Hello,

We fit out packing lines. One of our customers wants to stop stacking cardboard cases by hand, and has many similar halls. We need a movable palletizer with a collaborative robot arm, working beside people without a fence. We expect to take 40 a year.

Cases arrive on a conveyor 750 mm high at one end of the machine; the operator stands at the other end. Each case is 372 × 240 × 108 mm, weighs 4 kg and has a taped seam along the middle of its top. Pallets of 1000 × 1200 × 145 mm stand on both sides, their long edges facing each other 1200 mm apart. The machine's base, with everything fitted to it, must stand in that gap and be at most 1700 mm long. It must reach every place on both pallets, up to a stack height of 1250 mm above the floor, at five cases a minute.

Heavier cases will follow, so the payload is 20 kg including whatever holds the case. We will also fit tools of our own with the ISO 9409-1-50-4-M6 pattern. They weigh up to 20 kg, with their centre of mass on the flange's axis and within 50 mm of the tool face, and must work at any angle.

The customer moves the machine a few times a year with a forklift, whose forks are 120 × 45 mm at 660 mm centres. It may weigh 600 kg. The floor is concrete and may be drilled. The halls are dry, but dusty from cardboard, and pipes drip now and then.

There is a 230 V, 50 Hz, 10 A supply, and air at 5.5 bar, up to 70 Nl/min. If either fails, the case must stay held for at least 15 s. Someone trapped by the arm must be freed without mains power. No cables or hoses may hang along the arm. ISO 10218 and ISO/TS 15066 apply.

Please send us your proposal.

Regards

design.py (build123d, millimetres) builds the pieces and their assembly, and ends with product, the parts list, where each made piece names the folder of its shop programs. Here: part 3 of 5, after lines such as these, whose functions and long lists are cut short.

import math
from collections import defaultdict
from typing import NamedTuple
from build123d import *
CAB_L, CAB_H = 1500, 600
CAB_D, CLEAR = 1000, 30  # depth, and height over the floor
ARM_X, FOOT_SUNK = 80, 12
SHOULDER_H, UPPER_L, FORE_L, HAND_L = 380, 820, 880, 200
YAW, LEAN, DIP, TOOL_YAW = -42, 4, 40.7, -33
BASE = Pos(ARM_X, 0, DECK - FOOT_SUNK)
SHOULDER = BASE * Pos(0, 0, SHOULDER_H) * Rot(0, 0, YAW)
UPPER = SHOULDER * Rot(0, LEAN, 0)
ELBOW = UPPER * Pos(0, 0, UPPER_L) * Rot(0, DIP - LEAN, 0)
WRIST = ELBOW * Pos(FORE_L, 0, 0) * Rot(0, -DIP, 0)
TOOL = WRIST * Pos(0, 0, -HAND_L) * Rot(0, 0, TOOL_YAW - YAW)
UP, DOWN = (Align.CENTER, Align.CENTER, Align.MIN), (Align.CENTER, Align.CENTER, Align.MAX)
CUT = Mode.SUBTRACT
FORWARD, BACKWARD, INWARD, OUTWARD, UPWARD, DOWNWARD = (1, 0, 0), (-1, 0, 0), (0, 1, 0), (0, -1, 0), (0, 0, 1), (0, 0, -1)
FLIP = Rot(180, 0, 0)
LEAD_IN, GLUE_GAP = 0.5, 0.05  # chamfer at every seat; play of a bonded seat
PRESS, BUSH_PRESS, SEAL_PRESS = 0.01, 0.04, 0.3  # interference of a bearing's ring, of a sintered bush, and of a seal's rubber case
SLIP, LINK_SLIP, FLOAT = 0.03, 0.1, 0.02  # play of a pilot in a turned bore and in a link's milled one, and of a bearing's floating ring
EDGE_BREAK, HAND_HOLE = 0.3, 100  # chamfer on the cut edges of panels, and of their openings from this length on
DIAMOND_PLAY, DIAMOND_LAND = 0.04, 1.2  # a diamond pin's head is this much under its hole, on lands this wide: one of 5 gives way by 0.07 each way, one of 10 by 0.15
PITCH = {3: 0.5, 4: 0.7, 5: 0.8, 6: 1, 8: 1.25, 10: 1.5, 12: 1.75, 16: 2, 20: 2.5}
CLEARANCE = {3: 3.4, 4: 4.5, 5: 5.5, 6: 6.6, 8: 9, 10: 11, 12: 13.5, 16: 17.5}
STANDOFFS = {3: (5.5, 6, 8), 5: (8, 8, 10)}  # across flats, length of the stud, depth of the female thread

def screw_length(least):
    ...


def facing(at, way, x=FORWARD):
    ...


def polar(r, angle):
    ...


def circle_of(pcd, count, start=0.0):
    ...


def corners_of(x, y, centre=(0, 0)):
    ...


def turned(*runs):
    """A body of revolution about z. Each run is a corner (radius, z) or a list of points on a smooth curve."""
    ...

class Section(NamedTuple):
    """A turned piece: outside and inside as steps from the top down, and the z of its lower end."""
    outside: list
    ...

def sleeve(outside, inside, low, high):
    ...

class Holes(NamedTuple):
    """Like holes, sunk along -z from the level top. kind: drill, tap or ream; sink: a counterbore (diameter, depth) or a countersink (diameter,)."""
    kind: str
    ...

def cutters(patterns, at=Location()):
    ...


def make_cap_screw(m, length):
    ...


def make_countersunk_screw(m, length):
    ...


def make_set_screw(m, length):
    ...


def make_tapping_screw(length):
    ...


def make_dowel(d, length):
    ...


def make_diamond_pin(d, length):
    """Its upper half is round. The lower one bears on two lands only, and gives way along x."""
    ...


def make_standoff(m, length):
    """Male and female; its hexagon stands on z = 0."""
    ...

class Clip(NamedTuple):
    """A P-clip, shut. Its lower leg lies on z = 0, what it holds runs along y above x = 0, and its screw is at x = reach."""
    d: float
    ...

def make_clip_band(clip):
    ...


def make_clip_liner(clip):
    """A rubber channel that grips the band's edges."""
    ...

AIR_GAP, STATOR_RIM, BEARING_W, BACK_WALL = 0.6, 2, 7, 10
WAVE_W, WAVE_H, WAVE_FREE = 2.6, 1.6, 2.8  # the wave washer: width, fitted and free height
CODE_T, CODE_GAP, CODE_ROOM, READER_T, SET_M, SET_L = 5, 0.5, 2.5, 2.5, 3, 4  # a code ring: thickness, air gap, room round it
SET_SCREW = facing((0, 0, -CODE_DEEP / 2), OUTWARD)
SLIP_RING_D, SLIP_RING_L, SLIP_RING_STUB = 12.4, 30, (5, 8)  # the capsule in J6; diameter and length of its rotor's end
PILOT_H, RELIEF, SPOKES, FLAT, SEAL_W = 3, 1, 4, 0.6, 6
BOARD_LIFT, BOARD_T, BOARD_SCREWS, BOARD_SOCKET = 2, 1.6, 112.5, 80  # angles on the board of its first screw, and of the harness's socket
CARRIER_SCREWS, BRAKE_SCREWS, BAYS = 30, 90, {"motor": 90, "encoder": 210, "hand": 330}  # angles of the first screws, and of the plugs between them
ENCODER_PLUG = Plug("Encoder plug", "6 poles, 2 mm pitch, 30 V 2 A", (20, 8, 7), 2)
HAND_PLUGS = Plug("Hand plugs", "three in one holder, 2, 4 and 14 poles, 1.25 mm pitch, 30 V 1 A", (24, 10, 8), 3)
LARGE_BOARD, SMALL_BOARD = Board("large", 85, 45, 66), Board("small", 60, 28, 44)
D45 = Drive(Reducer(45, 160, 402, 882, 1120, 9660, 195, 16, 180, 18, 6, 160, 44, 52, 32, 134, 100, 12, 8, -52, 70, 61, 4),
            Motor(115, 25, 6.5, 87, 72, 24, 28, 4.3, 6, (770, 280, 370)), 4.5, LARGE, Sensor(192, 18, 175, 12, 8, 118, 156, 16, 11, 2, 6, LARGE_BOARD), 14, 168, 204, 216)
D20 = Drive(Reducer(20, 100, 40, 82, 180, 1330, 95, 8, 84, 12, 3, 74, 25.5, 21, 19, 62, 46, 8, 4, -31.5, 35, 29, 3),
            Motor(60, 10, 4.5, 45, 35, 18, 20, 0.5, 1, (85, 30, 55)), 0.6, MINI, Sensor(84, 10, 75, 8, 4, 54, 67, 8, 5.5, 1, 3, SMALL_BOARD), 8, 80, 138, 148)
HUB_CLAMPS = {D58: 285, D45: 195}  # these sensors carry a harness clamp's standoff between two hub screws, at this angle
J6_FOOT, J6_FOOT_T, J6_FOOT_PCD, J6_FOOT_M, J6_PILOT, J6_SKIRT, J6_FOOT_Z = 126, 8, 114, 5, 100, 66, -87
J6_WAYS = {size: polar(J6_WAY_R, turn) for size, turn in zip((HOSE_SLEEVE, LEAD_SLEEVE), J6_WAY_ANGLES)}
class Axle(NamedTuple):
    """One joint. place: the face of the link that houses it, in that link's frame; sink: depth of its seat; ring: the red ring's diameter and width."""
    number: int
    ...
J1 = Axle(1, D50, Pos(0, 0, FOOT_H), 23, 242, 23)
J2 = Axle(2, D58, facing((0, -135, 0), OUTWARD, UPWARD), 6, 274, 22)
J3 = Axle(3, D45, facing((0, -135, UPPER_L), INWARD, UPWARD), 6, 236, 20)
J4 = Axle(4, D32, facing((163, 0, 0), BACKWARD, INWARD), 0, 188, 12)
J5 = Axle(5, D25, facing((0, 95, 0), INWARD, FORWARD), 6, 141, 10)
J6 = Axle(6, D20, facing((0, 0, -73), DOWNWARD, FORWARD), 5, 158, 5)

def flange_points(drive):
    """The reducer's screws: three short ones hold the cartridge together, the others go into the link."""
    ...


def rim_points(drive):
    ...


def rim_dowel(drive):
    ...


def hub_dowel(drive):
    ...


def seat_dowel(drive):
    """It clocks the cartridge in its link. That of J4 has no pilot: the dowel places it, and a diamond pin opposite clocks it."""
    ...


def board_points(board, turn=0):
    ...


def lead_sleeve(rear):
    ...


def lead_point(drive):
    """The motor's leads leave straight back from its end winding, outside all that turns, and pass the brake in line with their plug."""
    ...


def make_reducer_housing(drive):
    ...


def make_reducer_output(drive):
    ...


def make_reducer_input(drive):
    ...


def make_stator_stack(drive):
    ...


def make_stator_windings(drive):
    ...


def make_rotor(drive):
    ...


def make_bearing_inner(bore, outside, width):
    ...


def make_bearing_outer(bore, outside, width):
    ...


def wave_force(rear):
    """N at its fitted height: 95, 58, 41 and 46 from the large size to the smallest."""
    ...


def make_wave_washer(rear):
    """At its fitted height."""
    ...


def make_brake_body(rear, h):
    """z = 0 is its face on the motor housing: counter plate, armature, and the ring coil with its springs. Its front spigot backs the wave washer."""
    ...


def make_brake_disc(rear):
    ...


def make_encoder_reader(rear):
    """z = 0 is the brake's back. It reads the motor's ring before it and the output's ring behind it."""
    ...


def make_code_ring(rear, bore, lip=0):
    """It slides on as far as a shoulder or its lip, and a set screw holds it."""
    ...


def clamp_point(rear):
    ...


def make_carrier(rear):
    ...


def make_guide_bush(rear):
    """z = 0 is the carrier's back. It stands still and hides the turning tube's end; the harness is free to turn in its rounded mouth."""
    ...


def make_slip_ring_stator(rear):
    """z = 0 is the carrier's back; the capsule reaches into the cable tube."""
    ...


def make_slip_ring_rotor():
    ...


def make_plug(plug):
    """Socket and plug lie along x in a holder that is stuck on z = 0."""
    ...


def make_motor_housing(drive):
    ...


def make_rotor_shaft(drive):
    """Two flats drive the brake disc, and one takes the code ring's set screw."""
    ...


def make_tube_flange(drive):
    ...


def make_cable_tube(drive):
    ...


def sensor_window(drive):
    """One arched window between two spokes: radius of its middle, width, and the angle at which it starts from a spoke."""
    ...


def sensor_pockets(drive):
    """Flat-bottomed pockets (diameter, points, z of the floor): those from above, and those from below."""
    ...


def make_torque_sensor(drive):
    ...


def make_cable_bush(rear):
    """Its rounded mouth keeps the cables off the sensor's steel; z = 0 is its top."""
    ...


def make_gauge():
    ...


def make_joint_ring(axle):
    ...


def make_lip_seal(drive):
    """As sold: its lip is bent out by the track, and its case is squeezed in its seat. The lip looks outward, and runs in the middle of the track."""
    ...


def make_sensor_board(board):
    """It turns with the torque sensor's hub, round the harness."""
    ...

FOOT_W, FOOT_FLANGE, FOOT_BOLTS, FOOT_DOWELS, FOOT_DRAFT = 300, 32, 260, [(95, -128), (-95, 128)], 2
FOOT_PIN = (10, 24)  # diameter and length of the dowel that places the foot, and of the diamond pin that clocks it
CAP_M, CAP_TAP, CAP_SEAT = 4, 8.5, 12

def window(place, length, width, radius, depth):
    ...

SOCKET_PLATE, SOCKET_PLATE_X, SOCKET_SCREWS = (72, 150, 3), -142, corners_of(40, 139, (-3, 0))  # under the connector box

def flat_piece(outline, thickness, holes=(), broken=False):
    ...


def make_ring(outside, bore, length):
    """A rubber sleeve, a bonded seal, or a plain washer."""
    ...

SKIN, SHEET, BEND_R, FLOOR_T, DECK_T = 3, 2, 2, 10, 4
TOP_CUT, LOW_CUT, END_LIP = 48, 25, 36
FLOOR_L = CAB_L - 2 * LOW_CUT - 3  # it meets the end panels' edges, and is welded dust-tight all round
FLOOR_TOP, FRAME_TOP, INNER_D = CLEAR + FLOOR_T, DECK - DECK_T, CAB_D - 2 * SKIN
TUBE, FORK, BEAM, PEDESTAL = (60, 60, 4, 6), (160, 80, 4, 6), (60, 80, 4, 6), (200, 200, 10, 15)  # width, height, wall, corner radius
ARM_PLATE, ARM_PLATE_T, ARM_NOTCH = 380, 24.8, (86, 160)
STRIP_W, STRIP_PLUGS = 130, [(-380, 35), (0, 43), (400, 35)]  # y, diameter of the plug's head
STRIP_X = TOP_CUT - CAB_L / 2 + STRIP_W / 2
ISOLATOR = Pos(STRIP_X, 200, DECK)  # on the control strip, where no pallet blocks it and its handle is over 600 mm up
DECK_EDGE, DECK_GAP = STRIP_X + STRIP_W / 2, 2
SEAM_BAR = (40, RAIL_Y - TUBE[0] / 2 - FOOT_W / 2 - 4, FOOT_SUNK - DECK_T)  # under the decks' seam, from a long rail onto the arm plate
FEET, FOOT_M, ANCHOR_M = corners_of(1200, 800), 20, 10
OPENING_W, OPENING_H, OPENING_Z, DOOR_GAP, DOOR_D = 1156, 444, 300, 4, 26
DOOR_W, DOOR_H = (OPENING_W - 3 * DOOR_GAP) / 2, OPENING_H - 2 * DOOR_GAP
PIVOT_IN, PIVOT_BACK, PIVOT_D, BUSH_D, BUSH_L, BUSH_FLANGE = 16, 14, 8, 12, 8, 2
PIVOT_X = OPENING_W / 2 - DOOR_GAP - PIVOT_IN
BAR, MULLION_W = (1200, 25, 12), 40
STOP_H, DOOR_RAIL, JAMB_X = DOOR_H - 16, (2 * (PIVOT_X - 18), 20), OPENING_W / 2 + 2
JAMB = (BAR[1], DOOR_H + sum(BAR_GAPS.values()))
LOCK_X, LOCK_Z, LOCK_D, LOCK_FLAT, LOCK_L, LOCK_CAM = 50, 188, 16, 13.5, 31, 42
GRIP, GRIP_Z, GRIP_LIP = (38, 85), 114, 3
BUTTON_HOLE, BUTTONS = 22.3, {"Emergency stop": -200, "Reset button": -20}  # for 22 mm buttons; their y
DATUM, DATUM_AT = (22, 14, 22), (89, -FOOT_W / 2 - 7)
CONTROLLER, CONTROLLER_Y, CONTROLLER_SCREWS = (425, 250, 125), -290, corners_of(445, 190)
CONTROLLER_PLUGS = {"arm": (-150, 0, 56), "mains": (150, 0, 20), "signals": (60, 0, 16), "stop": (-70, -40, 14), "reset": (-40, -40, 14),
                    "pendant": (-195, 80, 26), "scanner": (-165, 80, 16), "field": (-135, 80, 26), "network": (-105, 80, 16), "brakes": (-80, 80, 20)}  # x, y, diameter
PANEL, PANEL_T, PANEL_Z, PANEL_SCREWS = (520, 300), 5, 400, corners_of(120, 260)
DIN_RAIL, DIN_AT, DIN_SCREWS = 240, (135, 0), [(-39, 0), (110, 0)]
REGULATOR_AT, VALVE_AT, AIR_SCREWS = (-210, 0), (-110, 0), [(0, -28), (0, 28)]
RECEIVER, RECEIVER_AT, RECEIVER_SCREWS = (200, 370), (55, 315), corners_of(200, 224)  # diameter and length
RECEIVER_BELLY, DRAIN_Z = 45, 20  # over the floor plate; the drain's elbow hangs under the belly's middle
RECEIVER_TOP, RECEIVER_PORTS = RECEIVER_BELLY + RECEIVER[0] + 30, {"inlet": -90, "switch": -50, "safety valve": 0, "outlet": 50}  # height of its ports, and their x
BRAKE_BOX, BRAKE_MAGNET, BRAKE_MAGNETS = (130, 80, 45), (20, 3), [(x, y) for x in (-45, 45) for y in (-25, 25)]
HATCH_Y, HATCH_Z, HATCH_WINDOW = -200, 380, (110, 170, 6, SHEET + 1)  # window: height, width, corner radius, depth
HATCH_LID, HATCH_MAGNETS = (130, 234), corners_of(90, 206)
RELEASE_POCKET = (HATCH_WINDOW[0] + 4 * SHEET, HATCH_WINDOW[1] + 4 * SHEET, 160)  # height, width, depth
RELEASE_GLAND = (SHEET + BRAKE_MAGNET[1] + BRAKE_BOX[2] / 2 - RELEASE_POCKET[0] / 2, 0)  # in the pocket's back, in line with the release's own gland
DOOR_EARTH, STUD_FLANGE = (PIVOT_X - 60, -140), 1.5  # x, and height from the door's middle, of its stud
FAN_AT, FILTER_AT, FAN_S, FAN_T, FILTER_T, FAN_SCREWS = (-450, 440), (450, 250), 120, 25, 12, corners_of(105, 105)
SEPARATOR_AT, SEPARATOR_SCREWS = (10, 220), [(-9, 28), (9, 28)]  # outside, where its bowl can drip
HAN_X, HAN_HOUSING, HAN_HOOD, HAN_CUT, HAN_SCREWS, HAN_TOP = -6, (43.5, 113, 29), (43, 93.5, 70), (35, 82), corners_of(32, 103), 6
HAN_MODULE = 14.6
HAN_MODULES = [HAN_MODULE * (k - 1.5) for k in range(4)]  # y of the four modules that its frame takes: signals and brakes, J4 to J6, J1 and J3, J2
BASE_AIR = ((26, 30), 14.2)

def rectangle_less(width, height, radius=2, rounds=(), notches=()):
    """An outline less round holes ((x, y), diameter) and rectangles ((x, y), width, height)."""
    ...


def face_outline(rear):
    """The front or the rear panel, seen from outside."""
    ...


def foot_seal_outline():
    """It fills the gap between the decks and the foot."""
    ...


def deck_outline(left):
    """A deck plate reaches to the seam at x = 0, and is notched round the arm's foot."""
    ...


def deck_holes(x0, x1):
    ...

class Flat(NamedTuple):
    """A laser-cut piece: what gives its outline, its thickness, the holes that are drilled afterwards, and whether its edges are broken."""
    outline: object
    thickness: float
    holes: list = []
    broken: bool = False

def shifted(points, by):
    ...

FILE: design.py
FLATS = {
    "Floor plate": Flat(lambda: rectangle_less(FLOOR_L, INNER_D, 1), FLOOR_T,
                        [Holes("tap", FOOT_M, FEET, FLOOR_T, FLOOR_T, True),
                         Holes("tap", 6, shifted(CONTROLLER_SCREWS, (0, CONTROLLER_Y)) + shifted(RECEIVER_SCREWS, RECEIVER_AT), FLOOR_T, FLOOR_T, True)], broken=True),
    "Arm plate": Flat(lambda: rectangle_less(ARM_PLATE, ARM_PLATE, 10, notches=[((-ARM_PLATE / 2, 0), 2 * ARM_NOTCH[0], ARM_NOTCH[1])]), ARM_PLATE_T,
                      [Holes("tap", 16, corners_of(FOOT_BOLTS, FOOT_BOLTS), ARM_PLATE_T, ARM_PLATE_T, True), Holes("ream", FOOT_PIN[0], FOOT_DOWELS, ARM_PLATE_T, ARM_PLATE_T, True), Holes("tap", 6, [DATUM_AT], ARM_PLATE_T, 12)]),
    "Front panel": Flat(lambda: face_outline(False), SKIN, broken=True),
    "Rear panel": Flat(lambda: face_outline(True), SKIN, broken=True),
    "Door bar": Flat(lambda: rectangle_less(*BAR[:2], 1), BAR[2], [Holes("tap", 6, [(way * PIVOT_X, PIVOT_BACK - SKIN - BAR[1] / 2) for way in (1, -1)], BAR[2], BAR[2], True)]),
    "Door stop": Flat(lambda: rectangle_less(MULLION_W, STOP_H, 1), SKIN),
    "Door rail": Flat(lambda: rectangle_less(*DOOR_RAIL), SKIN),
    "Door jamb": Flat(lambda: rectangle_less(*JAMB, 1), SKIN),
    "Fork cap": Flat(lambda: rectangle_less(FORK[0] - FORK[2], FORK[1] - FORK[2], FORK[3] - FORK[2] / 2), SKIN),
    "Seam bar": Flat(lambda: rectangle_less(*SEAM_BAR[:2], 1), SEAM_BAR[2]),
    "Foot seal": Flat(foot_seal_outline, FOOT_SUNK),
    "Hatch lid": Flat(lambda: rectangle_less(*HATCH_LID, 6) - RectangleRounded(GRIP[0] - 2 * GRIP_LIP, GRIP[1] - 2 * GRIP_LIP, 2), SHEET, broken=True),
    "Left deck": Flat(lambda: deck_outline(True), DECK_T, deck_holes(DECK_EDGE, 0), broken=True),
    "Right deck": Flat(lambda: deck_outline(False), DECK_T, deck_holes(0, CAB_L), broken=True),
    "Control strip": Flat(lambda: Pos(STRIP_X, 0) * rectangle_less(STRIP_W, INNER_D - DECK_GAP, rounds=[((0, ISOLATOR.position.Y), BUTTON_HOLE)] + [((10, y), d - 5) for y, d in STRIP_PLUGS]), DECK_T, deck_holes(-CAB_L, DECK_EDGE), broken=True),
    "Mounting plate": Flat(lambda: rectangle_less(*PANEL, 5, [(at, CLEARANCE[6]) for at in PANEL_SCREWS]), PANEL_T,
                           [Holes("tap", 4, shifted(DIN_SCREWS, DIN_AT) + shifted(AIR_SCREWS, REGULATOR_AT) + shifted(AIR_SCREWS, VALVE_AT), PANEL_T, PANEL_T, True)]),
    "Socket plate": Flat(lambda: rectangle_less(*SOCKET_PLATE[:2], 12, [BASE_AIR, *[(at, CLEARANCE[CAP_M]) for at in SOCKET_SCREWS + shifted(HAN_SCREWS, (HAN_X, 0))]], [((HAN_X, 0), *HAN_CUT)]), SOCKET_PLATE[2]),
}


def make_flat(name):
    flat = FLATS[name]
    return flat_piece(flat.outline(), flat.thickness, flat.holes, flat.broken)


DATUM_HOLES = [Holes("drill", CLEARANCE[6], [(0, 0)], DATUM[2], DATUM[2], True, (11, 7))]


def make_datum_block():
    """The milled pad of the foot lies against it."""
    with BuildPart() as block:
        Box(*DATUM, align=UP)
        add(cutters(DATUM_HOLES), mode=CUT)
    return block.part


def folded(corners, width):
    """Sheet that is bent along y. corners: (x, z) of its outer face, with the metal to their left."""
    points = [Vector(x, z) for x, z in corners]
    lefts = [Vector(a.Y - b.Y, b.X - a.X).normalized() for a, b in zip(points, points[1:])]
    inner = [p + (a + b) * (SHEET / (1 + a.dot(b))) for p, a, b in zip(points, lefts[:1] + lefts, lefts + lefts[-1:])]
    with BuildPart() as sheet:
        with BuildSketch(Plane.XZ) as section:
            Polygon(*[(p.X, p.Y) for p in points + inner[::-1]], align=None)
            for bends, radius in ((points, BEND_R + SHEET), (inner, BEND_R)):
                fillet([section.vertices().sort_by_distance(p)[0] for p in bends[1:-1]], radius)
        extrude(amount=width / 2, both=True)
    return sheet.part


END_SECTION = [(0, LOW_CUT), (LOW_CUT, 0), (CAB_H - TOP_CUT, 0), (CAB_H - DECK_T, TOP_CUT - DECK_T), (CAB_H - DECK_T, TOP_CUT - DECK_T + END_LIP)]
SLOPE = facing((CAB_H - (TOP_CUT + DECK_T) / 2, 0, (TOP_CUT - DECK_T) / 2), (1, 0, -1), (1, 0, 1))
LEFT_END, RIGHT_END = facing((-CAB_L / 2, 0, CLEAR), FORWARD, UPWARD), facing((CAB_L / 2, 0, CLEAR), (-1, 0, 0), UPWARD)
HATCH = Pos(HATCH_Z - CLEAR, -HATCH_Y, 0) * FLIP  # in the left end panel's frame; x points up, z out of the cabinet
POCKET_AT = LEFT_END * HATCH * Pos(0, 0, -SHEET - RELEASE_POCKET[2])


def end_panel_rims(panel):
    """The cut faces of its two sides, and of its lip."""
    return *panel.faces().filter_by(Plane.XZ), panel.faces().sort_by(Axis.Z)[-1]


def make_end_panel(buttons):
    """x runs up the cabinet's end, z points into it. Its lower end stays square on the inside, as the root of the weld to the floor plate."""
    opening = window(HATCH, *HATCH_WINDOW)
    with BuildPart() as panel:
        add(folded(END_SECTION, INNER_D))
        rims = [edge for face in end_panel_rims(panel.part) for edge in face.edges() if edge.length > SHEET + EDGE_BREAK or edge.geom_type == GeomType.CIRCLE]
        chamfer(rims + [panel.edges().sort_by(Axis.X)[0]], EDGE_BREAK)
        for y in BUTTONS.values() if buttons else ():
            add(SLOPE * Pos(0, y) * sleeve(BUTTON_HOLE, 0, -SHEET - 1, 1), mode=CUT)
        if buttons:
            add(opening, mode=CUT)
            chamfer([edge for face in panel.faces().filter_by(Plane.XY) for wire in face.inner_wires() for edge in wire.edges()], EDGE_BREAK)
    return panel.part


def door_cutouts(side):
    """For two locks and the grip. side: 1 for the right door, -1 for the left; the door's x runs to the left."""
    x = side * ((DOOR_W + DOOR_GAP) / 2 - LOCK_X)
    with BuildSketch() as lock:
        Circle(LOCK_D / 2 + 0.1)
        Rectangle(LOCK_FLAT + 0.2, 2 * LOCK_D, mode=Mode.INTERSECT)
    with BuildSketch() as cutouts:
        with Locations((x, LOCK_Z), (x, -LOCK_Z)):
            add(lock.sketch)
        with Locations((x, GRIP_Z)):
            RectangleRounded(GRIP[0] - 2 * GRIP_LIP, GRIP[1] - 2 * GRIP_LIP, 2)
    return cutouts.sketch


def door_section(size, depth=DOOR_D):
    return [(-size / 2, depth), (-size / 2, 0), (size / 2, 0), (size / 2, depth)]


def make_release_pocket():
    """A pan with open corners, like the doors. Its rim is welded to the end panel round the hatch; z points out of it."""
    height, width, depth = RELEASE_POCKET
    corner = 2 * (BEND_R + SHEET)
    with BuildPart() as pocket:
        add([folded(door_section(height, depth), width - corner), Rot(0, 0, 90) * folded(door_section(width, depth), height - corner)])
        add(Pos(*RELEASE_GLAND) * sleeve(16.2, 0, -1, SHEET + 1), mode=CUT)
    return pocket.part


def bush_holes(side):
    return [([Holes("ream", BUSH_D, [(0, 0)], 0, SHEET, True)], facing((-side * (DOOR_W / 2 - PIVOT_IN), up * DOOR_H / 2, PIVOT_BACK), (0, up, 0))) for up in (1, -1)]


def make_door(side):
    """A pan with open corners; z points into the cabinet."""
    corner = 2 * (BEND_R + SHEET)
    with BuildPart() as door:
        add([folded(door_section(DOOR_W), DOOR_H - corner), Rot(0, 0, 90) * folded(door_section(DOOR_H), DOOR_W - corner)])
        extrude(door_cutouts(side), SHEET, mode=CUT)
        add([tool for holes, at in bush_holes(side) for tool in cutters(holes, at)], mode=CUT)
    return door.part


# ---- Bought units of the cabinet
def make_levelling_foot():
    with BuildPart() as foot:
        bore = CLEARANCE[ANCHOR_M] / 2
        add(turned((bore, 0), (30, 0), (30, 5), (14, 9), (FOOT_M / 2, 9), (FOOT_M / 2, 60), (bore, 60)))
        with BuildSketch(Plane.XY.offset(9)):
            RegularPolygon(12, 6, major_radius=False)
            Circle(bore, mode=CUT)
        extrude(amount=7)
    return foot.part


def make_nut(d, across, height):
    with BuildPart() as nut:
        with BuildSketch():
            RegularPolygon(across / 2, 6, major_radius=False)
            Circle(d / 2, mode=CUT)
        extrude(amount=height)
    return nut.part


def make_bulkhead(d, across, height, length, bore):
    """A cable gland or a push-in union; its shoulder lies on z = 0."""
    with BuildPart() as fitting:
        add(Section([(d - 2, height), (d, height - 4)], [(bore, height)], -length).solid())
        add(make_nut(d, across, 5))
    return fitting.part


def make_base_connector():
    """z = 0 is its flange, under the socket plate. The harness leaves its modules upward; the hood of the controller's cable is latched on below."""
    width, length, height = HAN_HOUSING
    with BuildPart() as connector:
        with BuildSketch():
            RectangleRounded(width, length, 4)
            with Locations(*HAN_SCREWS):
                Circle(CLEARANCE[CAP_M] / 2, mode=CUT)
        extrude(amount=-4)
        with BuildSketch():
            RectangleRounded(*HAN_HOOD[:2], 6)
        extrude(amount=-height - HAN_HOOD[2])
        fillet(connector.edges().group_by(Axis.Z)[0], 5)
        with BuildSketch():
            RectangleRounded(HAN_CUT[0] - 1, HAN_CUT[1] - 1, 3)
        extrude(amount=SOCKET_PLATE[2])
        with Locations(*[(0, y, SOCKET_PLATE[2]) for y in HAN_MODULES]):
            Box(HAN_CUT[0] - 1, HAN_MODULE - 0.4, HAN_TOP, align=UP)
        with Locations((0, 0, -height - HAN_HOOD[2])):
            Cylinder(18, 25, align=DOWN)
    return connector.part


def make_brake_release():
    """A hand unit with a battery of its own; four magnets on its back hold it where it is put. Its key switch arms it; a piezo key for each axis and one that must be held with it lie sunk in wells."""
    length, width, height = BRAKE_BOX
    with BuildPart() as box:
        with BuildSketch():
            RectangleRounded(length, width, 6)
        extrude(amount=height)
        with Locations((0, 26, height)):
            with GridLocations(20, 0, 6, 1):
                Cylinder(8, 6, align=DOWN, mode=CUT)
        with Locations((-40, -24, height)):
            Cylinder(11, 6, align=DOWN, mode=CUT)
        with Locations((40, -22, height)):
            Cylinder(10, 4, align=UP)
            Box(9, 2, 8, mode=CUT)
        add(facing((0, width / 2, height / 2), INWARD) * sleeve(14, 0, 0, 20))  # the lead's gland
    return box.part


def make_receiver():
    """A steel bottle that lies along x on two feet, with its fittings on top and its drain at the lowest point."""
    (d, length), middle = RECEIVER, RECEIVER[0] / 2 + RECEIVER_BELLY
    with BuildPart() as receiver:
        with Locations(facing((0, 0, middle), FORWARD, INWARD)):
            Cylinder(d / 2, length)
        fillet(receiver.edges().filter_by(GeomType.CIRCLE), 50)
        with GridLocations(2 * RECEIVER_SCREWS[0][0], 0, 2, 1):
            Box(30, 2 * RECEIVER_SCREWS[0][1] + 20, 3, align=UP)
            Box(4, 110, RECEIVER_BELLY + 25, align=UP)
        with Locations(*RECEIVER_SCREWS):
            Cylinder(CLEARANCE[6] / 2, 8, mode=CUT)
        with Locations(*[(x, 0, RECEIVER_TOP) for x in RECEIVER_PORTS.values()]):
            Cylinder(9, 40, align=DOWN)
        add([sleeve(16, 0, DRAIN_Z - 8, RECEIVER_BELLY + 2), facing((0, 0, DRAIN_Z), INWARD) * sleeve(12, 0, 0, 22)])
    return receiver.part


def make_drain_cock():
    """A ball valve with a bulkhead thread."""
    with BuildPart() as cock:
        add([make_bulkhead(14, 17, 34, 15, 4), sleeve(5, 0, 14, 22), facing((0, 0, 18), INWARD) * sleeve(8, 0, 0, 15)])
        with Locations((0, 17, 18)):
            Box(32, 4, 8)
    return cock.part


def make_pivot_bush():
    return Section([(BUSH_D + 4, BUSH_FLANGE), (BUSH_D + BUSH_PRESS, 0)], [(PIVOT_D + 0.05, BUSH_FLANGE)], BUSH_FLANGE - BUSH_L).solid()


def make_shoulder_screw():
    """z = 0 is the end of its shoulder."""
    with BuildPart() as screw:
        add(Section([(13, 15.5), (PIVOT_D, 10), (6, 0)], [(0, 15.5)], -11).solid())
        with BuildSketch(Plane.XY.offset(15.5)):
            RegularPolygon(2, 6, major_radius=False)
        extrude(amount=-3.3, mode=CUT)
    return screw.part


def make_strip(*size):
    with BuildPart() as strip:
        Box(*size, align=UP)
    return strip.part


def make_weld_stud():
    return Section([(6, 13), (14, STUD_FLANGE)], [(0, 13)], 0).solid()


def make_spring_washer():
    """M6, pressed flat."""
    with BuildPart() as washer:
        add(sleeve(11.8, 6.1, 0, 1.6))
        with Locations(Pos(5, 0, 0.8) * Rot(30, 0, 0)):
            Box(6, 0.4, 6, mode=CUT)
    return washer.part


def make_lock_nut(d, across, height):
    """With a nylon insert."""
    with BuildPart() as nut:
        add([make_nut(d, across, height - 1.8), sleeve(across - 0.6, d, 0, height)])
    return nut.part


def make_lock_barrel():
    with BuildPart() as barrel:
        Cylinder(LOCK_D / 2, LOCK_L, align=DOWN)
        Box(LOCK_D, LOCK_FLAT, 2 * LOCK_L, mode=Mode.INTERSECT)
        Cylinder(9.5, 2, align=UP)
        chamfer(barrel.edges().group_by(Axis.Z)[-1], 0.8)
        Cylinder(5.55, 3 * LOCK_L, mode=CUT)
    return barrel.part


def make_lock_plug():
    """Its cam points to +x."""
    with BuildPart() as plug:
        add(sleeve(11, 0, -LOCK_L - 0.1, 2))
        with Locations((0, 0, 2)):
            Box(8, 2, 6, mode=CUT)
        with BuildSketch(Plane.XY.offset(-LOCK_L - 0.1)):
            with Locations((LOCK_CAM / 2 - 3.25, 0)):
                SlotOverall(LOCK_CAM + 6.5, 13)
        extrude(amount=-3)
    return plug.part


def make_grip():
    """A recessed pull. Two barbs snap behind the door's sheet."""
    width, height = (size - 2 * GRIP_LIP - 0.4 for size in GRIP)
    with BuildPart() as grip:
        with BuildSketch():
            RectangleRounded(*GRIP, 3)
        extrude(amount=1.5)
        with BuildSketch():
            RectangleRounded(width, height, 2)
        extrude(amount=-16)
        with BuildSketch(Plane.XZ):
            for way in (1, -1):
                Polygon(*[(way * (width / 2 + out), -SHEET - z) for out, z in ((0, 0.05), (0.7, 0.05), (0, 5))][::-way], align=None)
        extrude(amount=12, both=True)
        with BuildSketch(Plane.XY.offset(1.5)):
            RectangleRounded(width - 3, height - 3, 1)
        extrude(amount=-16, mode=CUT)
    return grip.part


def make_strip_plug(d):
    r = d / 2 - 2.6
    return turned((0, 1.5), (d / 2 - 1, 1.5), (d / 2, 0), (r, 0), (r, -DECK_T), (r + 0.7, -DECK_T), (r - 0.5, -DECK_T - 4), (r - 2, -DECK_T - 4), (r - 2, -0.5), (0, -0.5))


BUTTON_D, BUTTON_COLLAR, BUTTON_NECK, BUTTON_DEEP, BUTTON_TRAVEL = 22, 29.5, 13, 47, 5


def make_button_body():
    with BuildPart() as body:
        Cylinder(BUTTON_COLLAR / 2, 11, align=UP)
        fillet(body.edges().group_by(Axis.Z)[-1], 1.2)
        Cylinder(BUTTON_D / 2, BUTTON_NECK, align=DOWN)
        with Locations((0, 0, 11)):
            Cylinder(9.2, 2 * BUTTON_TRAVEL + 2, mode=CUT)
    return body.part

def make_button_head():
    with BuildPart() as head:
        with Locations((0, 0, 20)):
            Cylinder(20, 19, align=UP)
        fillet(head.edges().group_by(Axis.Z)[-1], 9.5)
        fillet(head.edges().group_by(Axis.Z)[0], 1.5)
        add(sleeve(18.2, 0, 10.2, 21))
    return head.part


def make_contacts(width, length, depth):
    """Contact blocks that clip on a 22 mm body, with four screw terminals at the back."""
    with BuildPart() as contacts:
        with Locations((0, 0, -BUTTON_NECK)):
            Box(BUTTON_COLLAR, BUTTON_COLLAR, 6, align=DOWN)
        with Locations((0, 0, -depth)):
            Box(width, length, depth - BUTTON_NECK - 6, align=UP)
            with GridLocations(width / 2, length - 10, 2, 2):
                Cylinder(3, 4, mode=CUT)
    return contacts.part


def make_isolator_front():
    with BuildPart() as front:
        with BuildSketch():
            RectangleRounded(64, 64, 5)
        extrude(amount=8)
        Cylinder(BUTTON_D / 2, BUTTON_NECK, align=DOWN)
        with Locations((0, 0, 8)):
            Hole(5.1, 10)
    return front.part


def make_isolator_knob():
    with BuildPart() as knob:
        add(turned((0, -1), (5, -1), (5, 8.1), (26, 8.1), (26, 14), (0, 14)))
        with BuildSketch(Plane.XY.offset(14)):
            SlotOverall(50, 12)
        extrude(amount=16)
        add(facing((14, 0, 23), INWARD) * sleeve(7, 0, -10, 10), mode=CUT)  # for a padlock
    return knob.part


def make_controller():
    length, depth, height = CONTROLLER
    with BuildPart() as controller:
        with BuildSketch():
            RectangleRounded(length + 40, depth - 30, 5)
            with Locations(*CONTROLLER_SCREWS):
                Circle(CLEARANCE[6] / 2, mode=CUT)
        extrude(amount=3)
        Box(length, depth, height, align=UP)
        with Locations((0, -depth / 2, height / 2)):
            with GridLocations(12, 0, 24, 1):
                Box(5, 4, 80, mode=CUT)
        for x, y, d in CONTROLLER_PLUGS.values():
            with Locations((x, y, height)):
                Cylinder(d / 2, 25, align=UP)
    return controller.part


def make_din_rail():
    """TS 35 x 7.5."""
    half = [(13.5, 0), (13.5, 6.5), (17.5, 6.5), (17.5, 7.5), (12.5, 7.5), (12.5, 1)]
    with BuildPart() as rail:
        with BuildSketch(Plane.YZ):
            Polygon(*half, *[(-y, z) for y, z in half[::-1]], align=None)
        extrude(amount=DIN_RAIL / 2, both=True)
        with Locations(*DIN_SCREWS):
            Cylinder(CLEARANCE[4] / 2, 4, mode=CUT)
    return rail.part


def make_din_unit(width, height, depth):
    """It hooks behind the rail's lips. Its terminals are at the upper and the lower end."""
    with BuildPart() as unit:
        with Locations((0, 0, 4)):
            Box(width, height, 0.65 * depth, align=UP)
            Box(width, 45, depth, align=UP)
            Box(width, 33.6, 3.5, align=UP, mode=CUT)
        with Locations((0, 0, 7)):
            Box(width, 35.1, 1, mode=CUT)
        with Locations((0, 0, 4 + 0.65 * depth)):
            with GridLocations(9, height - 6, width // 9, 2):
                Cylinder(2, 8, mode=CUT)
    return unit.part


def make_air_unit(kind):
    """A filter-regulator with its gauge and shut-off knob, a water separator with its bowl, or a solenoid valve with its coil. Air runs along x."""
    with BuildPart() as unit:
        with BuildSketch():
            RectangleRounded(30, 70, 3)
            with Locations(*SEPARATOR_SCREWS if kind == "separator" else AIR_SCREWS):
                Circle(CLEARANCE[4] / 2, mode=CUT)
        extrude(amount=3)
        Box(40, 40, 50, align=UP)
        upright, ports = facing((0, 0, 30), INWARD), facing((0, 0, 30), FORWARD, INWARD)
        add(ports * sleeve(13, 0, -30, 30))
        add({"regulator": [upright * Section([(26, 20)], [(0, 20)], -20).solid(), sleeve(38, 0, 50, 66)], "valve": [sleeve(28, 0, 50, 85)],
             "separator": [facing((0, 0, 30), OUTWARD) * turned((0, 19), (16, 19), (16, 75), (5, 85), (5, 95), (0, 95))]}[kind])
        add(ports * sleeve(4, 0, -30, 30), mode=CUT)
    return unit.part


def make_fan(blades):
    """A 120 mm fan or, without blades, the filter cassette of that size, whose mat is changed from outside."""
    with BuildPart() as fan:
        with BuildSketch():
            RectangleRounded(FAN_S, FAN_S, 6)
            Circle(FAN_S / 2 - 2.2, mode=CUT)
            with Locations(*FAN_SCREWS):
                Circle(CLEARANCE[4] / 2, mode=CUT)
        extrude(amount=FAN_T if blades else FILTER_T)
        with PolarLocations(0, 2 if blades else 6, angular_range=180):
            Box(FAN_S - 2, 4, 3, align=UP)
        Cylinder(21, FAN_T - 1 if blades else 3, align=UP)
        for k in range(blades):
            with Locations(Rot(0, 0, 360 * k / blades) * Pos(37, 0, 14) * Rot(35, 0, 0)):
                Box(36, 24, 1.5)
    return fan.part


def make_ring_terminal():
    with BuildPart() as terminal:
        add(sleeve(12, 6.4, 0, 1))
        with Locations((11, 0, 0)):
            Box(12, 5, 1, align=UP)
        with Locations((15, 0, 0)):
            Box(8, 5, 5, align=UP)
    return terminal.part


# ---- Parts list and order of assembly
PIECES, MAKERS, PLACES, BODIES, JOINS, JOINTS, STOPS, COUPLES, MOTORS, CABLES = {}, {}, defaultdict(list), defaultdict(list), [], [], [], [], [], []
WHITE, RED, RING_RED, GREY = "#f2f2f4 paint", "#a8220e paint", "#5e1420 paint", "#9fa3ad paint"
CAST, BAR_STOCK, STEEL, ALLOY, NYLON, SHEET_ALU = "aluminium A356", "aluminium 6061-T6", "mild steel S235", "alloy steel 42CrMo4", "PA12", "aluminium 5052-H32"
FRAME = "cabinet"


def listed(vector, digits=3):
    return [round(v, digits) + 0.0 for v in vector]


def made(name, material, finish, make, *sizes):
    PIECES[name], MAKERS[name] = {"folder": name.lower().replace(" ", "_"), "material": material, "finish": finish}, (make, sizes)
    return name


def standard(name, norm, make, *sizes, **words):
    PIECES[name], MAKERS[name] = {"bought": norm, **words}, (make, sizes)
    return name


def bought(name, unit, material, finish, grams, make, *sizes, **words):
    return standard(name, unit, make, *sizes, material=material, finish=finish, grams=round(grams, 2 if grams < 0.1 else 1), **words)


def threads(d, points, start, end, male=False, pitch=None):
    return [{"male": male, "d": d, "pitch": pitch or PITCH[d], "from": listed((x, y, start)), "to": listed((x, y, end))} for x, y in points]


def cap_screw(m, length):
    return standard(f"Screw M{m}x{length}", f"ISO4762 M{m}x{length}", make_cap_screw, m, length, finish="blackened steel")


def flat_screw(m, length):
    return standard(f"Countersunk screw M{m}x{length}", f"ISO10642 M{m}x{length}", make_countersunk_screw, m, length)


def lock_nut(m):
    across, height = {4: (7, 5), 6: (10, 7)}[m]
    return standard(f"Nylon-insert nut M{m}", f"ISO10511 M{m}", make_lock_nut, m, across, height)


def earth_stud(bench, place, sheet):
    stud = bought("Earth stud", "weld stud for earthing, M6 x 11 on a flange of 14", STEEL, "tin", 4.7, make_weld_stud, threads=threads(6, [(0, 0)], STUD_FLANGE + 1, 13, True))
    join("weld", sheet, bench.put(stud, place, 1, 10))


def earth_terminal(bench, place):
    """It lies on its stud's bare flange; the washer keeps it pressed as the copper settles, and the nut is locked."""
    bench.put(bought("Earth terminal", "ring terminal M6, 2.5 mm2", "copper", "tin", 2, make_ring_terminal), place * Pos(0, 0, STUD_FLANGE), 1, 15)
    bench.put(bought("Spring washer M6", "spring lock washer M6, DIN 127 B, 6.1 x 11.8 x 1.6", "spring steel", "zinc steel", 0.9, make_spring_washer), place * Pos(0, 0, STUD_FLANGE + 1), 1, 15)
    bench.put(lock_nut(6), place * Pos(0, 0, STUD_FLANGE + 2.6), 1, 15)


def rubber_sleeve(outside, bore, length):
    return bought(f"Cable sleeve {outside}x{length}", f"slit rubber cable sleeve {bore:.0f} x {outside} x {length}", "rubber EPDM", "light grey rubber", length / 20, make_ring, outside - GLUE_GAP, bore, length)


def plug_pair(plug):
    return bought(plug.name, f"keyed latching plug and socket in a self-adhesive holder, {plug.rating}", "PA6", "black plastic", plug.grams, make_plug, plug)


def tapping_screw(length):
    return standard(f"Tapping screw 2.9x{length}", f"TAPPING 2.9x{length}", make_tapping_screw, length)


def dowel(d, length):
    return standard(f"Dowel {d}x{length}", f"ISO2338 {d}x{length}", make_dowel, d, length)


def diamond_pin(d, length):
    unit = f"hardened diamond locating pin, shank {d} r6 x {length / 2:g}, head {d - DIAMOND_PLAY:g} x {length / 2:g}, lands {DIAMOND_LAND}"
    return bought(f"Diamond pin {d}x{length}", unit, "steel", "steel", d ** 2 * length / 200, make_diamond_pin, d, length)


def copy(piece, body, place):
    PLACES[piece].append(place)
    BODIES[body].append(f"{piece}-{len(PLACES[piece])}")
    return BODIES[body][-1]


def copies(piece):
    make, sizes = MAKERS[piece]
    shape = make(*sizes)
    return [place * shape for place in PLACES[piece]]


def join(kind, first, *others):
    JOINS.extend([first, other, kind] for other in others)


def along(place, way=1):
    return place.z_axis.direction * way


def joint(name, kind, on, moves, place, way=1, **words):
    JOINTS.append({"name": name, "type": kind, "on": on, "moves": moves, "at": listed(place.position), "axis": listed(along(place, way), 6), **words})


class Bench:
    """Steps of assembly: those of the product, or of a group that is built aside."""

    def __init__(self, name="", body=FRAME):
        self.name, self.body, self.steps = name, body, []

    def step(self, names, way, travel, then=()):
        """then: further straight moves, from the piece's place outward."""
        route = {"path": [listed(move) for move in (Vector(way) * travel, *then)]} if then else {"from": listed(way, 6), "travel": travel}
        self.steps.append({"put": names} | (route if any("put" in step for step in self.steps) else {}))
        return names

    def put(self, piece, place, way=1, travel=60, body=None, then=(), **joins):
        """A copy comes along the z of its place, from above (1) or below (-1), or from a given direction."""
        name, = self.step([copy(piece, body or self.body, place)], along(place, way) if way in (1, -1) else way, travel, then)
        for kind, others in joins.items():
            join(kind, name, *([others] if isinstance(others, str) else others))
        return name

    def unit(self, parts, place, way=1, travel=60):
        """The parts (piece, body) of one bought unit."""
        return self.step([copy(piece, body, place) for piece, body in parts], along(place, way), travel)

    def screws(self, piece, frame, points, z=0, body=None, then=()):
        return self.step([copy(piece, body or self.body, frame * Pos(x, y, z)) for x, y in points], along(frame), MAKERS[piece][1][-1] + 5, then)

    def take(self, group, way, travel, then=()):
        self.steps.append({"group": group.name, "steps": group.steps})
        self.step(["@" + group.name], way, travel, then)


# ---- Joints of the arm
class Axis6(NamedTuple):
    """A joint in the pose. The cartridge lies in the housing body's frame; the sensor's place in the output body's frame."""
    axle: Axle
    housing: str
    frame: Location
    output: str
    turned: Location
    way: int  # of the controller's positive direction along the cartridge
    limits: tuple
    pose: float
    speed: int

    @property
    def name(self):
        return f"J{self.axle.number}"

    @property
    def seat(self):
        return self.frame * self.axle.seat

    @property
    def out(self):
        return self.turned * self.axle.seat

    @property
    def board(self):
        d = self.axle.drive
        return self.out * Pos(0, 0, d.top - RELIEF + BOARD_LIFT) * Rot(0, 0, d.board_turn)

    def bay(self, name):
        """A plug's place on the carrier's back."""
        d = self.axle.drive
        turn = d.side * BAYS[name]
        return self.seat * facing((*polar(d.rear.plug_r, turn), d.end), DOWNWARD, (*polar(d.side, turn - 90), 0))


ARM = (Axis6(J1, FRAME, BASE, "shoulder", SHOULDER * Pos(0, 0, -SHOULDER_H), 1, (-210, 210), YAW, 80),
       Axis6(J2, "shoulder", SHOULDER, "upper arm", UPPER, -1, (-180, 180), LEAN, 80),
       Axis6(J3, "upper arm", UPPER, "elbow", ELBOW * Pos(0, 0, -UPPER_L), -1, (-67, 247), LEAN - DIP, 120),
       Axis6(J4, "forearm", ELBOW, "elbow", ELBOW, -1, (-210, 210), 0, 130),
       Axis6(J5, "wrist", WRIST, "forearm", ELBOW * Pos(FORE_L, 0, 0), 1, (-180, 180), 90 - DIP, 180),
       Axis6(J6, "wrist", WRIST, "flange", TOOL * Pos(0, 0, HAND_L), -1, (-210, 210), TOOL_YAW - YAW, 180))
EFFICIENCY, OVERLOAD = 0.7, 2.6  # of a reducer; a motor's peak over its rated torque


class Clamp(NamedTuple):
    """A P-clip on a standoff. post: the standoff's foot; turn: of the clip about it."""
    body: str
    post: Location
    length: float
    turn: float
    clip: Clip

    @property
    def top(self):
        return self.post * Pos(0, 0, self.length)

    @property
    def place(self):
        return self.top * Rot(0, 0, self.turn) * Pos(-self.clip.reach, 0, 0)

    def line(self, *places):
        """A leg of a route, on the line through the clip."""
        return self.body, self.place, *[(0, y, self.clip.height) for y in places]


def on_carrier(a, length, clip):
    d = a.axle.drive
    return Clamp(a.housing, a.seat * facing((*clamp_point(d.rear), d.end), DOWNWARD), length, -90, clip)


def on_hub(a, length, turn, clip):
    """The hub is on the reducer's side of the gauges, which so feel nothing of the harness."""
    d = a.axle.drive
    return Clamp(a.output, a.out * Pos(*polar(d.gear.opcd / 2, HUB_CLAMPS[d]), d.top - RELIEF), length, turn, clip)


# Each link has one clamp for the harness, so that only one joint lies between two of them. Each clip is the size under its bundle, and grips it with its liner
CLAMPS = {clamp.body: clamp for clamp in (on_carrier(ARM[0], 20, Clip(22, 18)), on_carrier(ARM[1], 25, Clip(22, 18)), on_hub(ARM[1], 30, 90, Clip(18, 16)),
                                          on_hub(ARM[2], 30, -90, Clip(15, 14.5)), on_carrier(ARM[3], 20, Clip(15, 14.5)), on_carrier(ARM[4], 20, Clip(13, 14)))}
# The lead of J5's board is as long as the forearm; a nylon clip on the board's first screw holds it beside its plug
LEAD_CLAMP = Clamp("forearm", ARM[4].board * Pos(*board_points(SMALL_BOARD)[0], BOARD_T), 15, -90, Clip(2, 7.5, 3, 6, 1, 0))


def fit_clamp(bench, clamp):
    clip, m, (across, stud, deep) = clamp.clip, clamp.clip.m, STANDOFFS[clamp.clip.m]
    both = threads(m, [(0, 0)], 0, -stud, True) + threads(m, [(0, 0)], clamp.length, clamp.length - deep)
    bench.put(bought(f"Standoff M{m}x{clamp.length}", f"male-female hexagon standoff M{m} x {clamp.length} + {stud}, tapped {deep} deep, {across} across flats, brass", "brass", "brass",
                     across ** 2 * clamp.length / 138, make_standoff, m, clamp.length, threads=both), clamp.post, 1, 15, clamp.body)
    unit = f"loop clamp for {clip.d} mm, {'steel with an EPDM cushion' if clip.liner else 'nylon'}, {clip.width} wide, M{m} at {clip.reach} from the loop's axis"
    if clip.liner:
        bench.unit([(bought(f"P-clip {clip.d} band", unit, "steel", "zinc steel", 3 + clip.d / 4.2, make_clip_band, clip), clamp.body),
                    (bought(f"P-clip {clip.d} liner", unit, "rubber EPDM", "black rubber", clip.d / 9.5, make_clip_liner, clip), clamp.body)], clamp.place, 1, 10)
    else:
        bench.put(bought("Lead clip", unit, "PA6", "white plastic", 0.2, make_clip_band, clip), clamp.place, 1, 10, clamp.body)
    bench.screws(cap_screw(m, screw_length(clip.legs + 1.5 * m)), clamp.top, [(0, 0)], clip.legs, clamp.body)


def bearing(name, bodies, *sizes):
    """Its outer and its inner ring, each with its body."""
    bore, outside, width = sizes
    number = {(20, 32): 6804, (25, 37): 6805}.get((bore, outside))
    grams = 0.0042 * (outside ** 2 - bore ** 2) * width
    unit = f"BEARING {number}" if number else f"thin section ball bearing {bore} x {outside} x {width}, shielded"
    words = lambda share: {} if number else {"material": "steel", "finish": "steel", "grams": round(share * grams, 1)}
    rings = (("outer ring", make_bearing_outer, 0.68), ("inner ring", make_bearing_inner, 0.32))
    return [(standard(f"{name} {bore} {ring}", unit, make, *sizes, **words(share)), body) for (ring, make, share), body in zip(rings, bodies)]


def fit_encoder(bench, a, at, rotor_body):
    """Code rings, reader and carrier are only screwed on, and come off for a change of the brake."""
    d, rear = a.axle.drive, a.axle.drive.rear
    unit, grams = f"dual absolute safety ring encoder, 20 bit, {rear.disc} mm, 5 V, RS-485, turn counter on 3.6 V", rear.disc ** 2 / 130

    def code_ring(name, place, body, seat, *sizes):
        thread = {"male": False, "d": SET_M, "pitch": PITCH[SET_M], **{end: listed((SET_SCREW * Pos(0, 0, across / 2)).position) for end, across in (("from", sizes[0]), ("to", rear.disc))}}
        bench.put(bought(f"Encoder {rear.name} {name} ring", unit, "steel", "steel", grams, make_code_ring, rear, *sizes, threads=[thread]), place, -1, 35, body)
        bench.put(standard(f"Set screw M{SET_M}x{SET_L}", f"ISO4026 M{SET_M}x{SET_L}", make_set_screw, SET_M, SET_L), place * SET_SCREW * Pos(0, 0, seat + SET_L), 1, 60, body)

    code_ring("motor", a.seat * Pos(0, 0, d.brake_end), rotor_body, rear.journal / 2 - FLAT, rear.journal + PRESS + FLOAT, rear.shaft_bore)
    bench.put(bought(f"Encoder {rear.name} reader", unit, "aluminium", "black plastic", 1.3 * grams, make_encoder_reader, rear), at * Pos(0, 0, d.brake_end), -1, 35)
    code_ring("output", a.out * Pos(0, 0, d.reader_end), a.output, (rear.tube - FLOAT) / 2, rear.tube)

    cover = Bench(f"{a.name} carrier", a.housing)
    carrier = cover.put(made(f"Carrier {rear.name}", BAR_STOCK, "aluminium", make_carrier, rear), at * Pos(0, 0, d.reader_end))
    outer, _ = cover.unit(bearing("Tube bearing", (a.housing, a.output), rear.tube, rear.tube_bearing, rear.tube_bearing_w), at * Pos(0, 0, d.tube_end), 1, 20)
    join("press", outer, carrier)
    if d is not D20:
        bush = bought(f"Guide bush {rear.name}", f"rounded cable bush with a flange, for a {rear.tube_bearing - 3} mm hole", "PA6", "white plastic", rear.tube / 10, make_guide_bush, rear)
        cover.put(bush, at * Pos(0, 0, d.end), -1, 15, glue=carrier)
    for name, plug in {"motor": rear.plug, "encoder": ENCODER_PLUG, **({"hand": HAND_PLUGS} if d is D20 else {})}.items():
        cover.put(plug_pair(plug), a.bay(name), 1, 15, glue=carrier)
    bench.take(cover, along(at, -1), 30)
    bench.screws(cap_screw(rear.m, screw_length(d.brake_end - d.end + 1.5 * rear.m)), at * FLIP, circle_of(rear.pcd, 3, -CARRIER_SCREWS), -d.end)
    return carrier


def fit_slip_ring(bench, a, carrier, tube):
    """J6 is too short for a lead to twist in. A rubber sleeve in the cable tube turns the slip ring's rotor, and slides out with it."""
    d, group, (stub, length) = a.axle.drive, Bench("slip ring", a.output), SLIP_RING_STUB
    unit, at = f"capsule slip ring {SLIP_RING_D} x {SLIP_RING_L}, 14 gold circuits, 48 V 2 A", a.seat * Pos(0, 0, d.end)
    stator, rotor = group.unit([(bought("Slip ring stator", unit, "ABS", "black plastic", 7, make_slip_ring_stator, d.rear), a.housing),
                                (bought("Slip ring rotor", unit, "ABS", "black plastic", 2, make_slip_ring_rotor), a.output)], at)
    driver = bought("Slip ring sleeve", f"rubber sleeve {stub} x {d.rear.tube_bore + SEAL_PRESS} x {length}", "rubber EPDM", "light grey rubber", 1.1, make_ring, d.rear.tube_bore + SEAL_PRESS, stub + GLUE_GAP, length)
    join("press", group.put(driver, at * Pos(0, 0, SLIP_RING_L + 1), 1, 12, glue=rotor), tube)
    bench.take(group, along(at, -1), 45)
    join("glue", stator, carrier)


def cartridge(a):
    """Reducer, motor, brake and encoder round their cable tube. Enters the joint, its rotor and its drive too."""
    d, at, rotor_body = a.axle.drive, a.seat, f"{a.name} rotor"
    g, m, rear, size, behind = d.gear, d.motor, d.rear, d.gear.size, a.seat * FLIP
    bench = Bench(f"{a.name} cartridge", a.housing)

    unit = f"hollow strain wave reducer with crossed roller bearing, size {size}, {g.ratio}:1, {g.rated} N m, tilting moment {g.tilt} N m"
    bench.step([copy(bought(f"Reducer {size} housing", unit, "steel", "steel", 0.73 * g.grams, make_reducer_housing, d), a.housing, at),
                output := copy(bought(f"Reducer {size} output", unit, "steel", "steel", 0.23 * g.grams, make_reducer_output, d,
                                      threads=threads(g.om, circle_of(g.opcd, g.on), g.outz, g.outz - 2.5 * g.om)), a.output, a.out),
                wave := copy(bought(f"Reducer {size} wave generator", unit, "steel", "steel", 0.04 * g.grams, make_reducer_input, d,
                                    threads=threads(g.im, circle_of(g.ipcd, 6), g.inz, g.inz + 12)), rotor_body, at)], along(at), 0)

    unit = f"frameless servo motor {m.od} x {m.stack}, 200 V, {m.torque} N m, {m.amps} A"
    spindle = Bench(f"{a.name} motor shaft", rotor_body)
    shaft = spindle.put(made(f"Rotor shaft {size}", ALLOY, "steel", make_rotor_shaft, d), at)
    rotor = spindle.put(bought(f"Motor {m.od} rotor", unit, "steel", "nickel", m.grams[2], make_rotor, d), at, -1, 100, glue=shaft)
    bench.take(spindle, along(at, -1), 20)
    bench.screws(cap_screw(g.im, screw_length(g.inz - d.step + 1.5 * g.im)), behind, circle_of(g.ipcd, 6), -d.step, rotor_body)
    _, inner = bench.unit(bearing("Bearing", (a.housing, rotor_body), rear.journal, rear.bearing, BEARING_W), at * Pos(0, 0, d.wall - BEARING_W), -1, 45)
    join("press", inner, shaft)

    casing = Bench(f"{a.name} motor housing", a.housing)
    housing = casing.put(made(f"Motor housing {size}", BAR_STOCK, "aluminium", make_motor_housing, d), at)
    stack, _ = casing.unit([(bought(f"Motor {m.od} stator", unit, "steel", "blackened steel", m.grams[0], make_stator_stack, d), a.housing),
                            (bought(f"Motor {m.od} windings", unit, "copper", "copper", m.grams[1], make_stator_windings, d), a.housing)], at, 1, 120)
    join("glue", stack, housing)
    casing.put(rubber_sleeve(*lead_sleeve(rear)), at * Pos(*lead_point(d), d.back), -1, 15, glue=housing)
    for sizes, (x, y) in J6_WAYS.items() if d is D20 else ():
        casing.put(rubber_sleeve(*sizes), behind * Pos(x, y, -J6_FOOT_Z - J6_FOOT_T), 1, 25, glue=housing)
    length = max(2 * d.sensor.dowel, 8)
    (first, *opposite), low = seat_dowel(d), (J6_FOOT_Z if d is D20 else -d.plate) - length / 2
    casing.put(dowel(d.sensor.dowel, length), at * Pos(*first, low), -1, length, press=housing)
    for x, y in opposite:  # its lands stand square to the line to the dowel
        casing.put(diamond_pin(d.sensor.dowel, length), at * facing((x, y, low), UPWARD, (x, y, 0)), -1, length, press=housing)
    bench.take(casing, along(at, -1), 150)
    bench.screws(cap_screw(g.m, screw_length(g.ft + d.plate - 1)), at, flange_points(d)[0], g.ft)

    # The reducer locates the shaft; the rear bearing floats in its bore, where a wave washer presses on its outer ring
    unit = f"wave spring washer {rear.bearing - 0.4:g} x {rear.bearing - 0.4 - 2 * WAVE_W:g} x {rear.wave_t}, {rear.waves} waves, free height {WAVE_FREE}, {wave_force(rear):.0f} N at {WAVE_H}"
    washer = bought(f"Wave washer {rear.bearing}", unit, "spring steel", "blackened steel", rear.bearing * rear.wave_t / 16, make_wave_washer, rear, flexible=True)
    bench.put(washer, at * Pos(0, 0, d.wall - BEARING_W - WAVE_H), -1, 40)
    unit, grams, back = f"spring-applied holding brake {rear.brake_d} x {d.brake_h}, 24 V, {d.brake} N m", 0.004 * (rear.brake_d ** 2 - rear.journal ** 2) * d.brake_h, at * Rot(0, 0, 90 - 90 * d.side)
    bench.unit([(bought(f"Brake {rear.brake_d} body {d.brake} N m", unit, "steel", "zinc steel", 1.15 * grams, make_brake_body, rear, d.brake_h,
                        threads=threads(rear.m, circle_of(rear.pcd, 3, CARRIER_SCREWS), -d.brake_h, 0)), a.housing),
                (bought(f"Brake {rear.brake_d} disc {d.brake} N m", unit, "steel", "blackened steel", 0.15 * grams, make_brake_disc, rear), rotor_body)], back * Pos(0, 0, d.back), -1, 45)
    seat = d.brake_h - rear.m - 0.2
    bench.screws(cap_screw(rear.m, screw_length(seat + 1.5 * rear.m)), back * FLIP, circle_of(rear.pcd, 3, -BRAKE_SCREWS), seat - d.back)

    guide = Bench(f"{a.name} cable guide", a.output)
    flange = guide.put(made(f"Tube flange {size}", BAR_STOCK, "aluminium", make_tube_flange, d), a.out)
    tube = guide.put(made(f"Cable tube {size}", BAR_STOCK, "aluminium", make_cable_tube, d), a.out, -1, 30, glue=flange)
    bench.take(guide, along(at), 200)
    join("glue", flange, output)
    carrier = fit_encoder(bench, a, back, rotor_body)
    if d is D20:
        fit_slip_ring(bench, a, carrier, tube)
    elif d is not D45:
        fit_clamp(bench, CLAMPS[a.housing])

    reverse = a.axle in (J4, J5)  # these cartridges ride in the link that they turn
    joint(a.name, "hinge", *((a.output, a.housing) if reverse else (a.housing, a.output)), at, a.way, range=[round(limit - a.pose, 1) for limit in a.limits])
    joint(rotor_body, "hinge", a.housing, rotor_body, at, -a.way if reverse else a.way)
    COUPLES.append({"follows": rotor_body, "drive": a.name, "ratio": -g.ratio, "between": [wave, output], "unit": True})
    torque = m.torque * g.ratio * EFFICIENCY
    MOTORS.append({"joint": a.name, "by": [stack, rotor], "rated": round(min(g.rated, torque)), "peak": round(min(g.peak, OVERLOAD * torque)), "speed": a.speed, "brake": True})
    return bench


def fit_cartridge(bench, a, link):
    d, g = a.axle.drive, a.axle.drive.gear
    bench.take(cartridge(a), along(a.seat), 200)
    if d is D20:
        bench.screws(cap_screw(J6_FOOT_M, 16), a.seat, circle_of(J6_FOOT_PCD, 8, 22.5), J6_FOOT_Z + J6_FOOT_T, a.housing)
    else:
        bench.screws(cap_screw(g.m, screw_length(g.ft + d.plate + 1.5 * g.m)), a.seat, flange_points(d)[1], g.ft, a.housing)
    bench.put(made(f"Joint ring {a.name}", BAR_STOCK, RING_RED, make_joint_ring, a.axle), a.frame * a.axle.place, 1, 130, a.housing, glue=link)


def gauge_seat(drive):
    """The floor of a spoke's pocket: radius and height."""
    return sensor_window(drive)[0], sensor_pockets(drive)[0][0][2]


def fit_board(bench, a):
    board, group = a.axle.drive.sensor.board, Bench(f"{a.name} board", a.output)
    ring = group.put(made(f"Sensor board {board.name}", "FR4", "green plastic", make_sensor_board, board), a.board)
    for x, y in board_points(board):
        group.put(bought("Board spacer", f"nylon spacer 3.2 x 6 x {BOARD_LIFT}", "PA6", "white plastic", 0.1, make_ring, 6, 3.2, BOARD_LIFT), a.board * Pos(x, y, -BOARD_LIFT), -1, 10, glue=ring)
    bench.take(group, along(a.board), 25)
    bench.screws(cap_screw(3, 8), a.board, board_points(board)[a.axle is J5:], BOARD_T, a.output)
    if a.axle is J5:
        fit_clamp(bench, LEAD_CLAMP)


def sensor_wheel(a):
    """The torque sensor with its cable bush, a gauge on each spoke and its dowels, and with its board where that leaves the hub screws free."""
    d, s, bench = a.axle.drive, a.axle.drive.sensor, Bench(f"{a.name} torque sensor", a.output)
    wheel = bench.put(made(f"Torque sensor {d.gear.size}", ALLOY, "steel", make_torque_sensor, d), a.out)
    bush = bought(f"Cable bush {d.rear.name}", f"rounded cable bush for a {d.rear.tube + 2} mm hole", "PA6", "white plastic", d.rear.tube / 20, make_cable_bush, d.rear)
    bench.put(bush, a.out * Pos(0, 0, d.top - RELIEF), 1, 15, glue=wheel)
    gauge, (r, floor) = bought("Gauge bridge", "foil strain gauge half bridge for shear, 2 x 1000 ohm", "polyimide", "copper", 0.02, make_gauge), gauge_seat(d)
    for point in circle_of(2 * r, SPOKES):
        bench.put(gauge, a.out * Pos(*point, floor), 1, 15, glue=wheel)
    length = 2 * math.ceil(1.5 * s.dowel)
    for point, z, way in ((rim_dowel(d), d.top, 1), (hub_dowel(d), d.gear.outz, -1)):
        bench.put(dowel(s.dowel, length), a.out * Pos(*point[0], z - length / 2), way, length, press=wheel)
    if not d.sunk:
        fit_board(bench, a)
    return bench


def lip_seal(bench, a, link):
    """Pressed into a casting, but bonded in the printed collar."""
    d = a.axle.drive
    seal = bought(f"Lip seal {d.track}", f"rotary lip seal {d.track} x {d.seal} x {SEAL_W}, NBR", "rubber NBR", "black rubber", d.seal / 8, make_lip_seal, d)
    bench.put(seal, a.turned * a.axle.mouth * Pos(0, 0, 1), -1, 20, a.output, **{"glue" if a.axle is J6 else "press": link})


def fit_sensor(bench, a, link):
    d, s = a.axle.drive, a.axle.drive.sensor
    bench.take(sensor_wheel(a), along(a.out, -1), 70)
    bench.screws(cap_screw(s.m, screw_length(s.thick - RELIEF + 1.5 * s.m)), a.out * FLIP, rim_points(d), -d.gear.outz - RELIEF, a.output)
    lip_seal(bench, a, link)


def hub_screws(bench, a, reach=0):
    """They go straight in from as far as reach, through the cap's opening opposite or through the access holes."""
    d, g = a.axle.drive, a.axle.drive.gear
    seat = d.top - RELIEF - d.sunk
    bench.screws(cap_screw(g.om, screw_length(seat - g.outz + 1.5 * g.om)), a.out, circle_of(g.opcd, g.on), seat, a.output, [along(a.out) * reach] * bool(reach))
    if d.sunk:
        fit_board(bench, a)
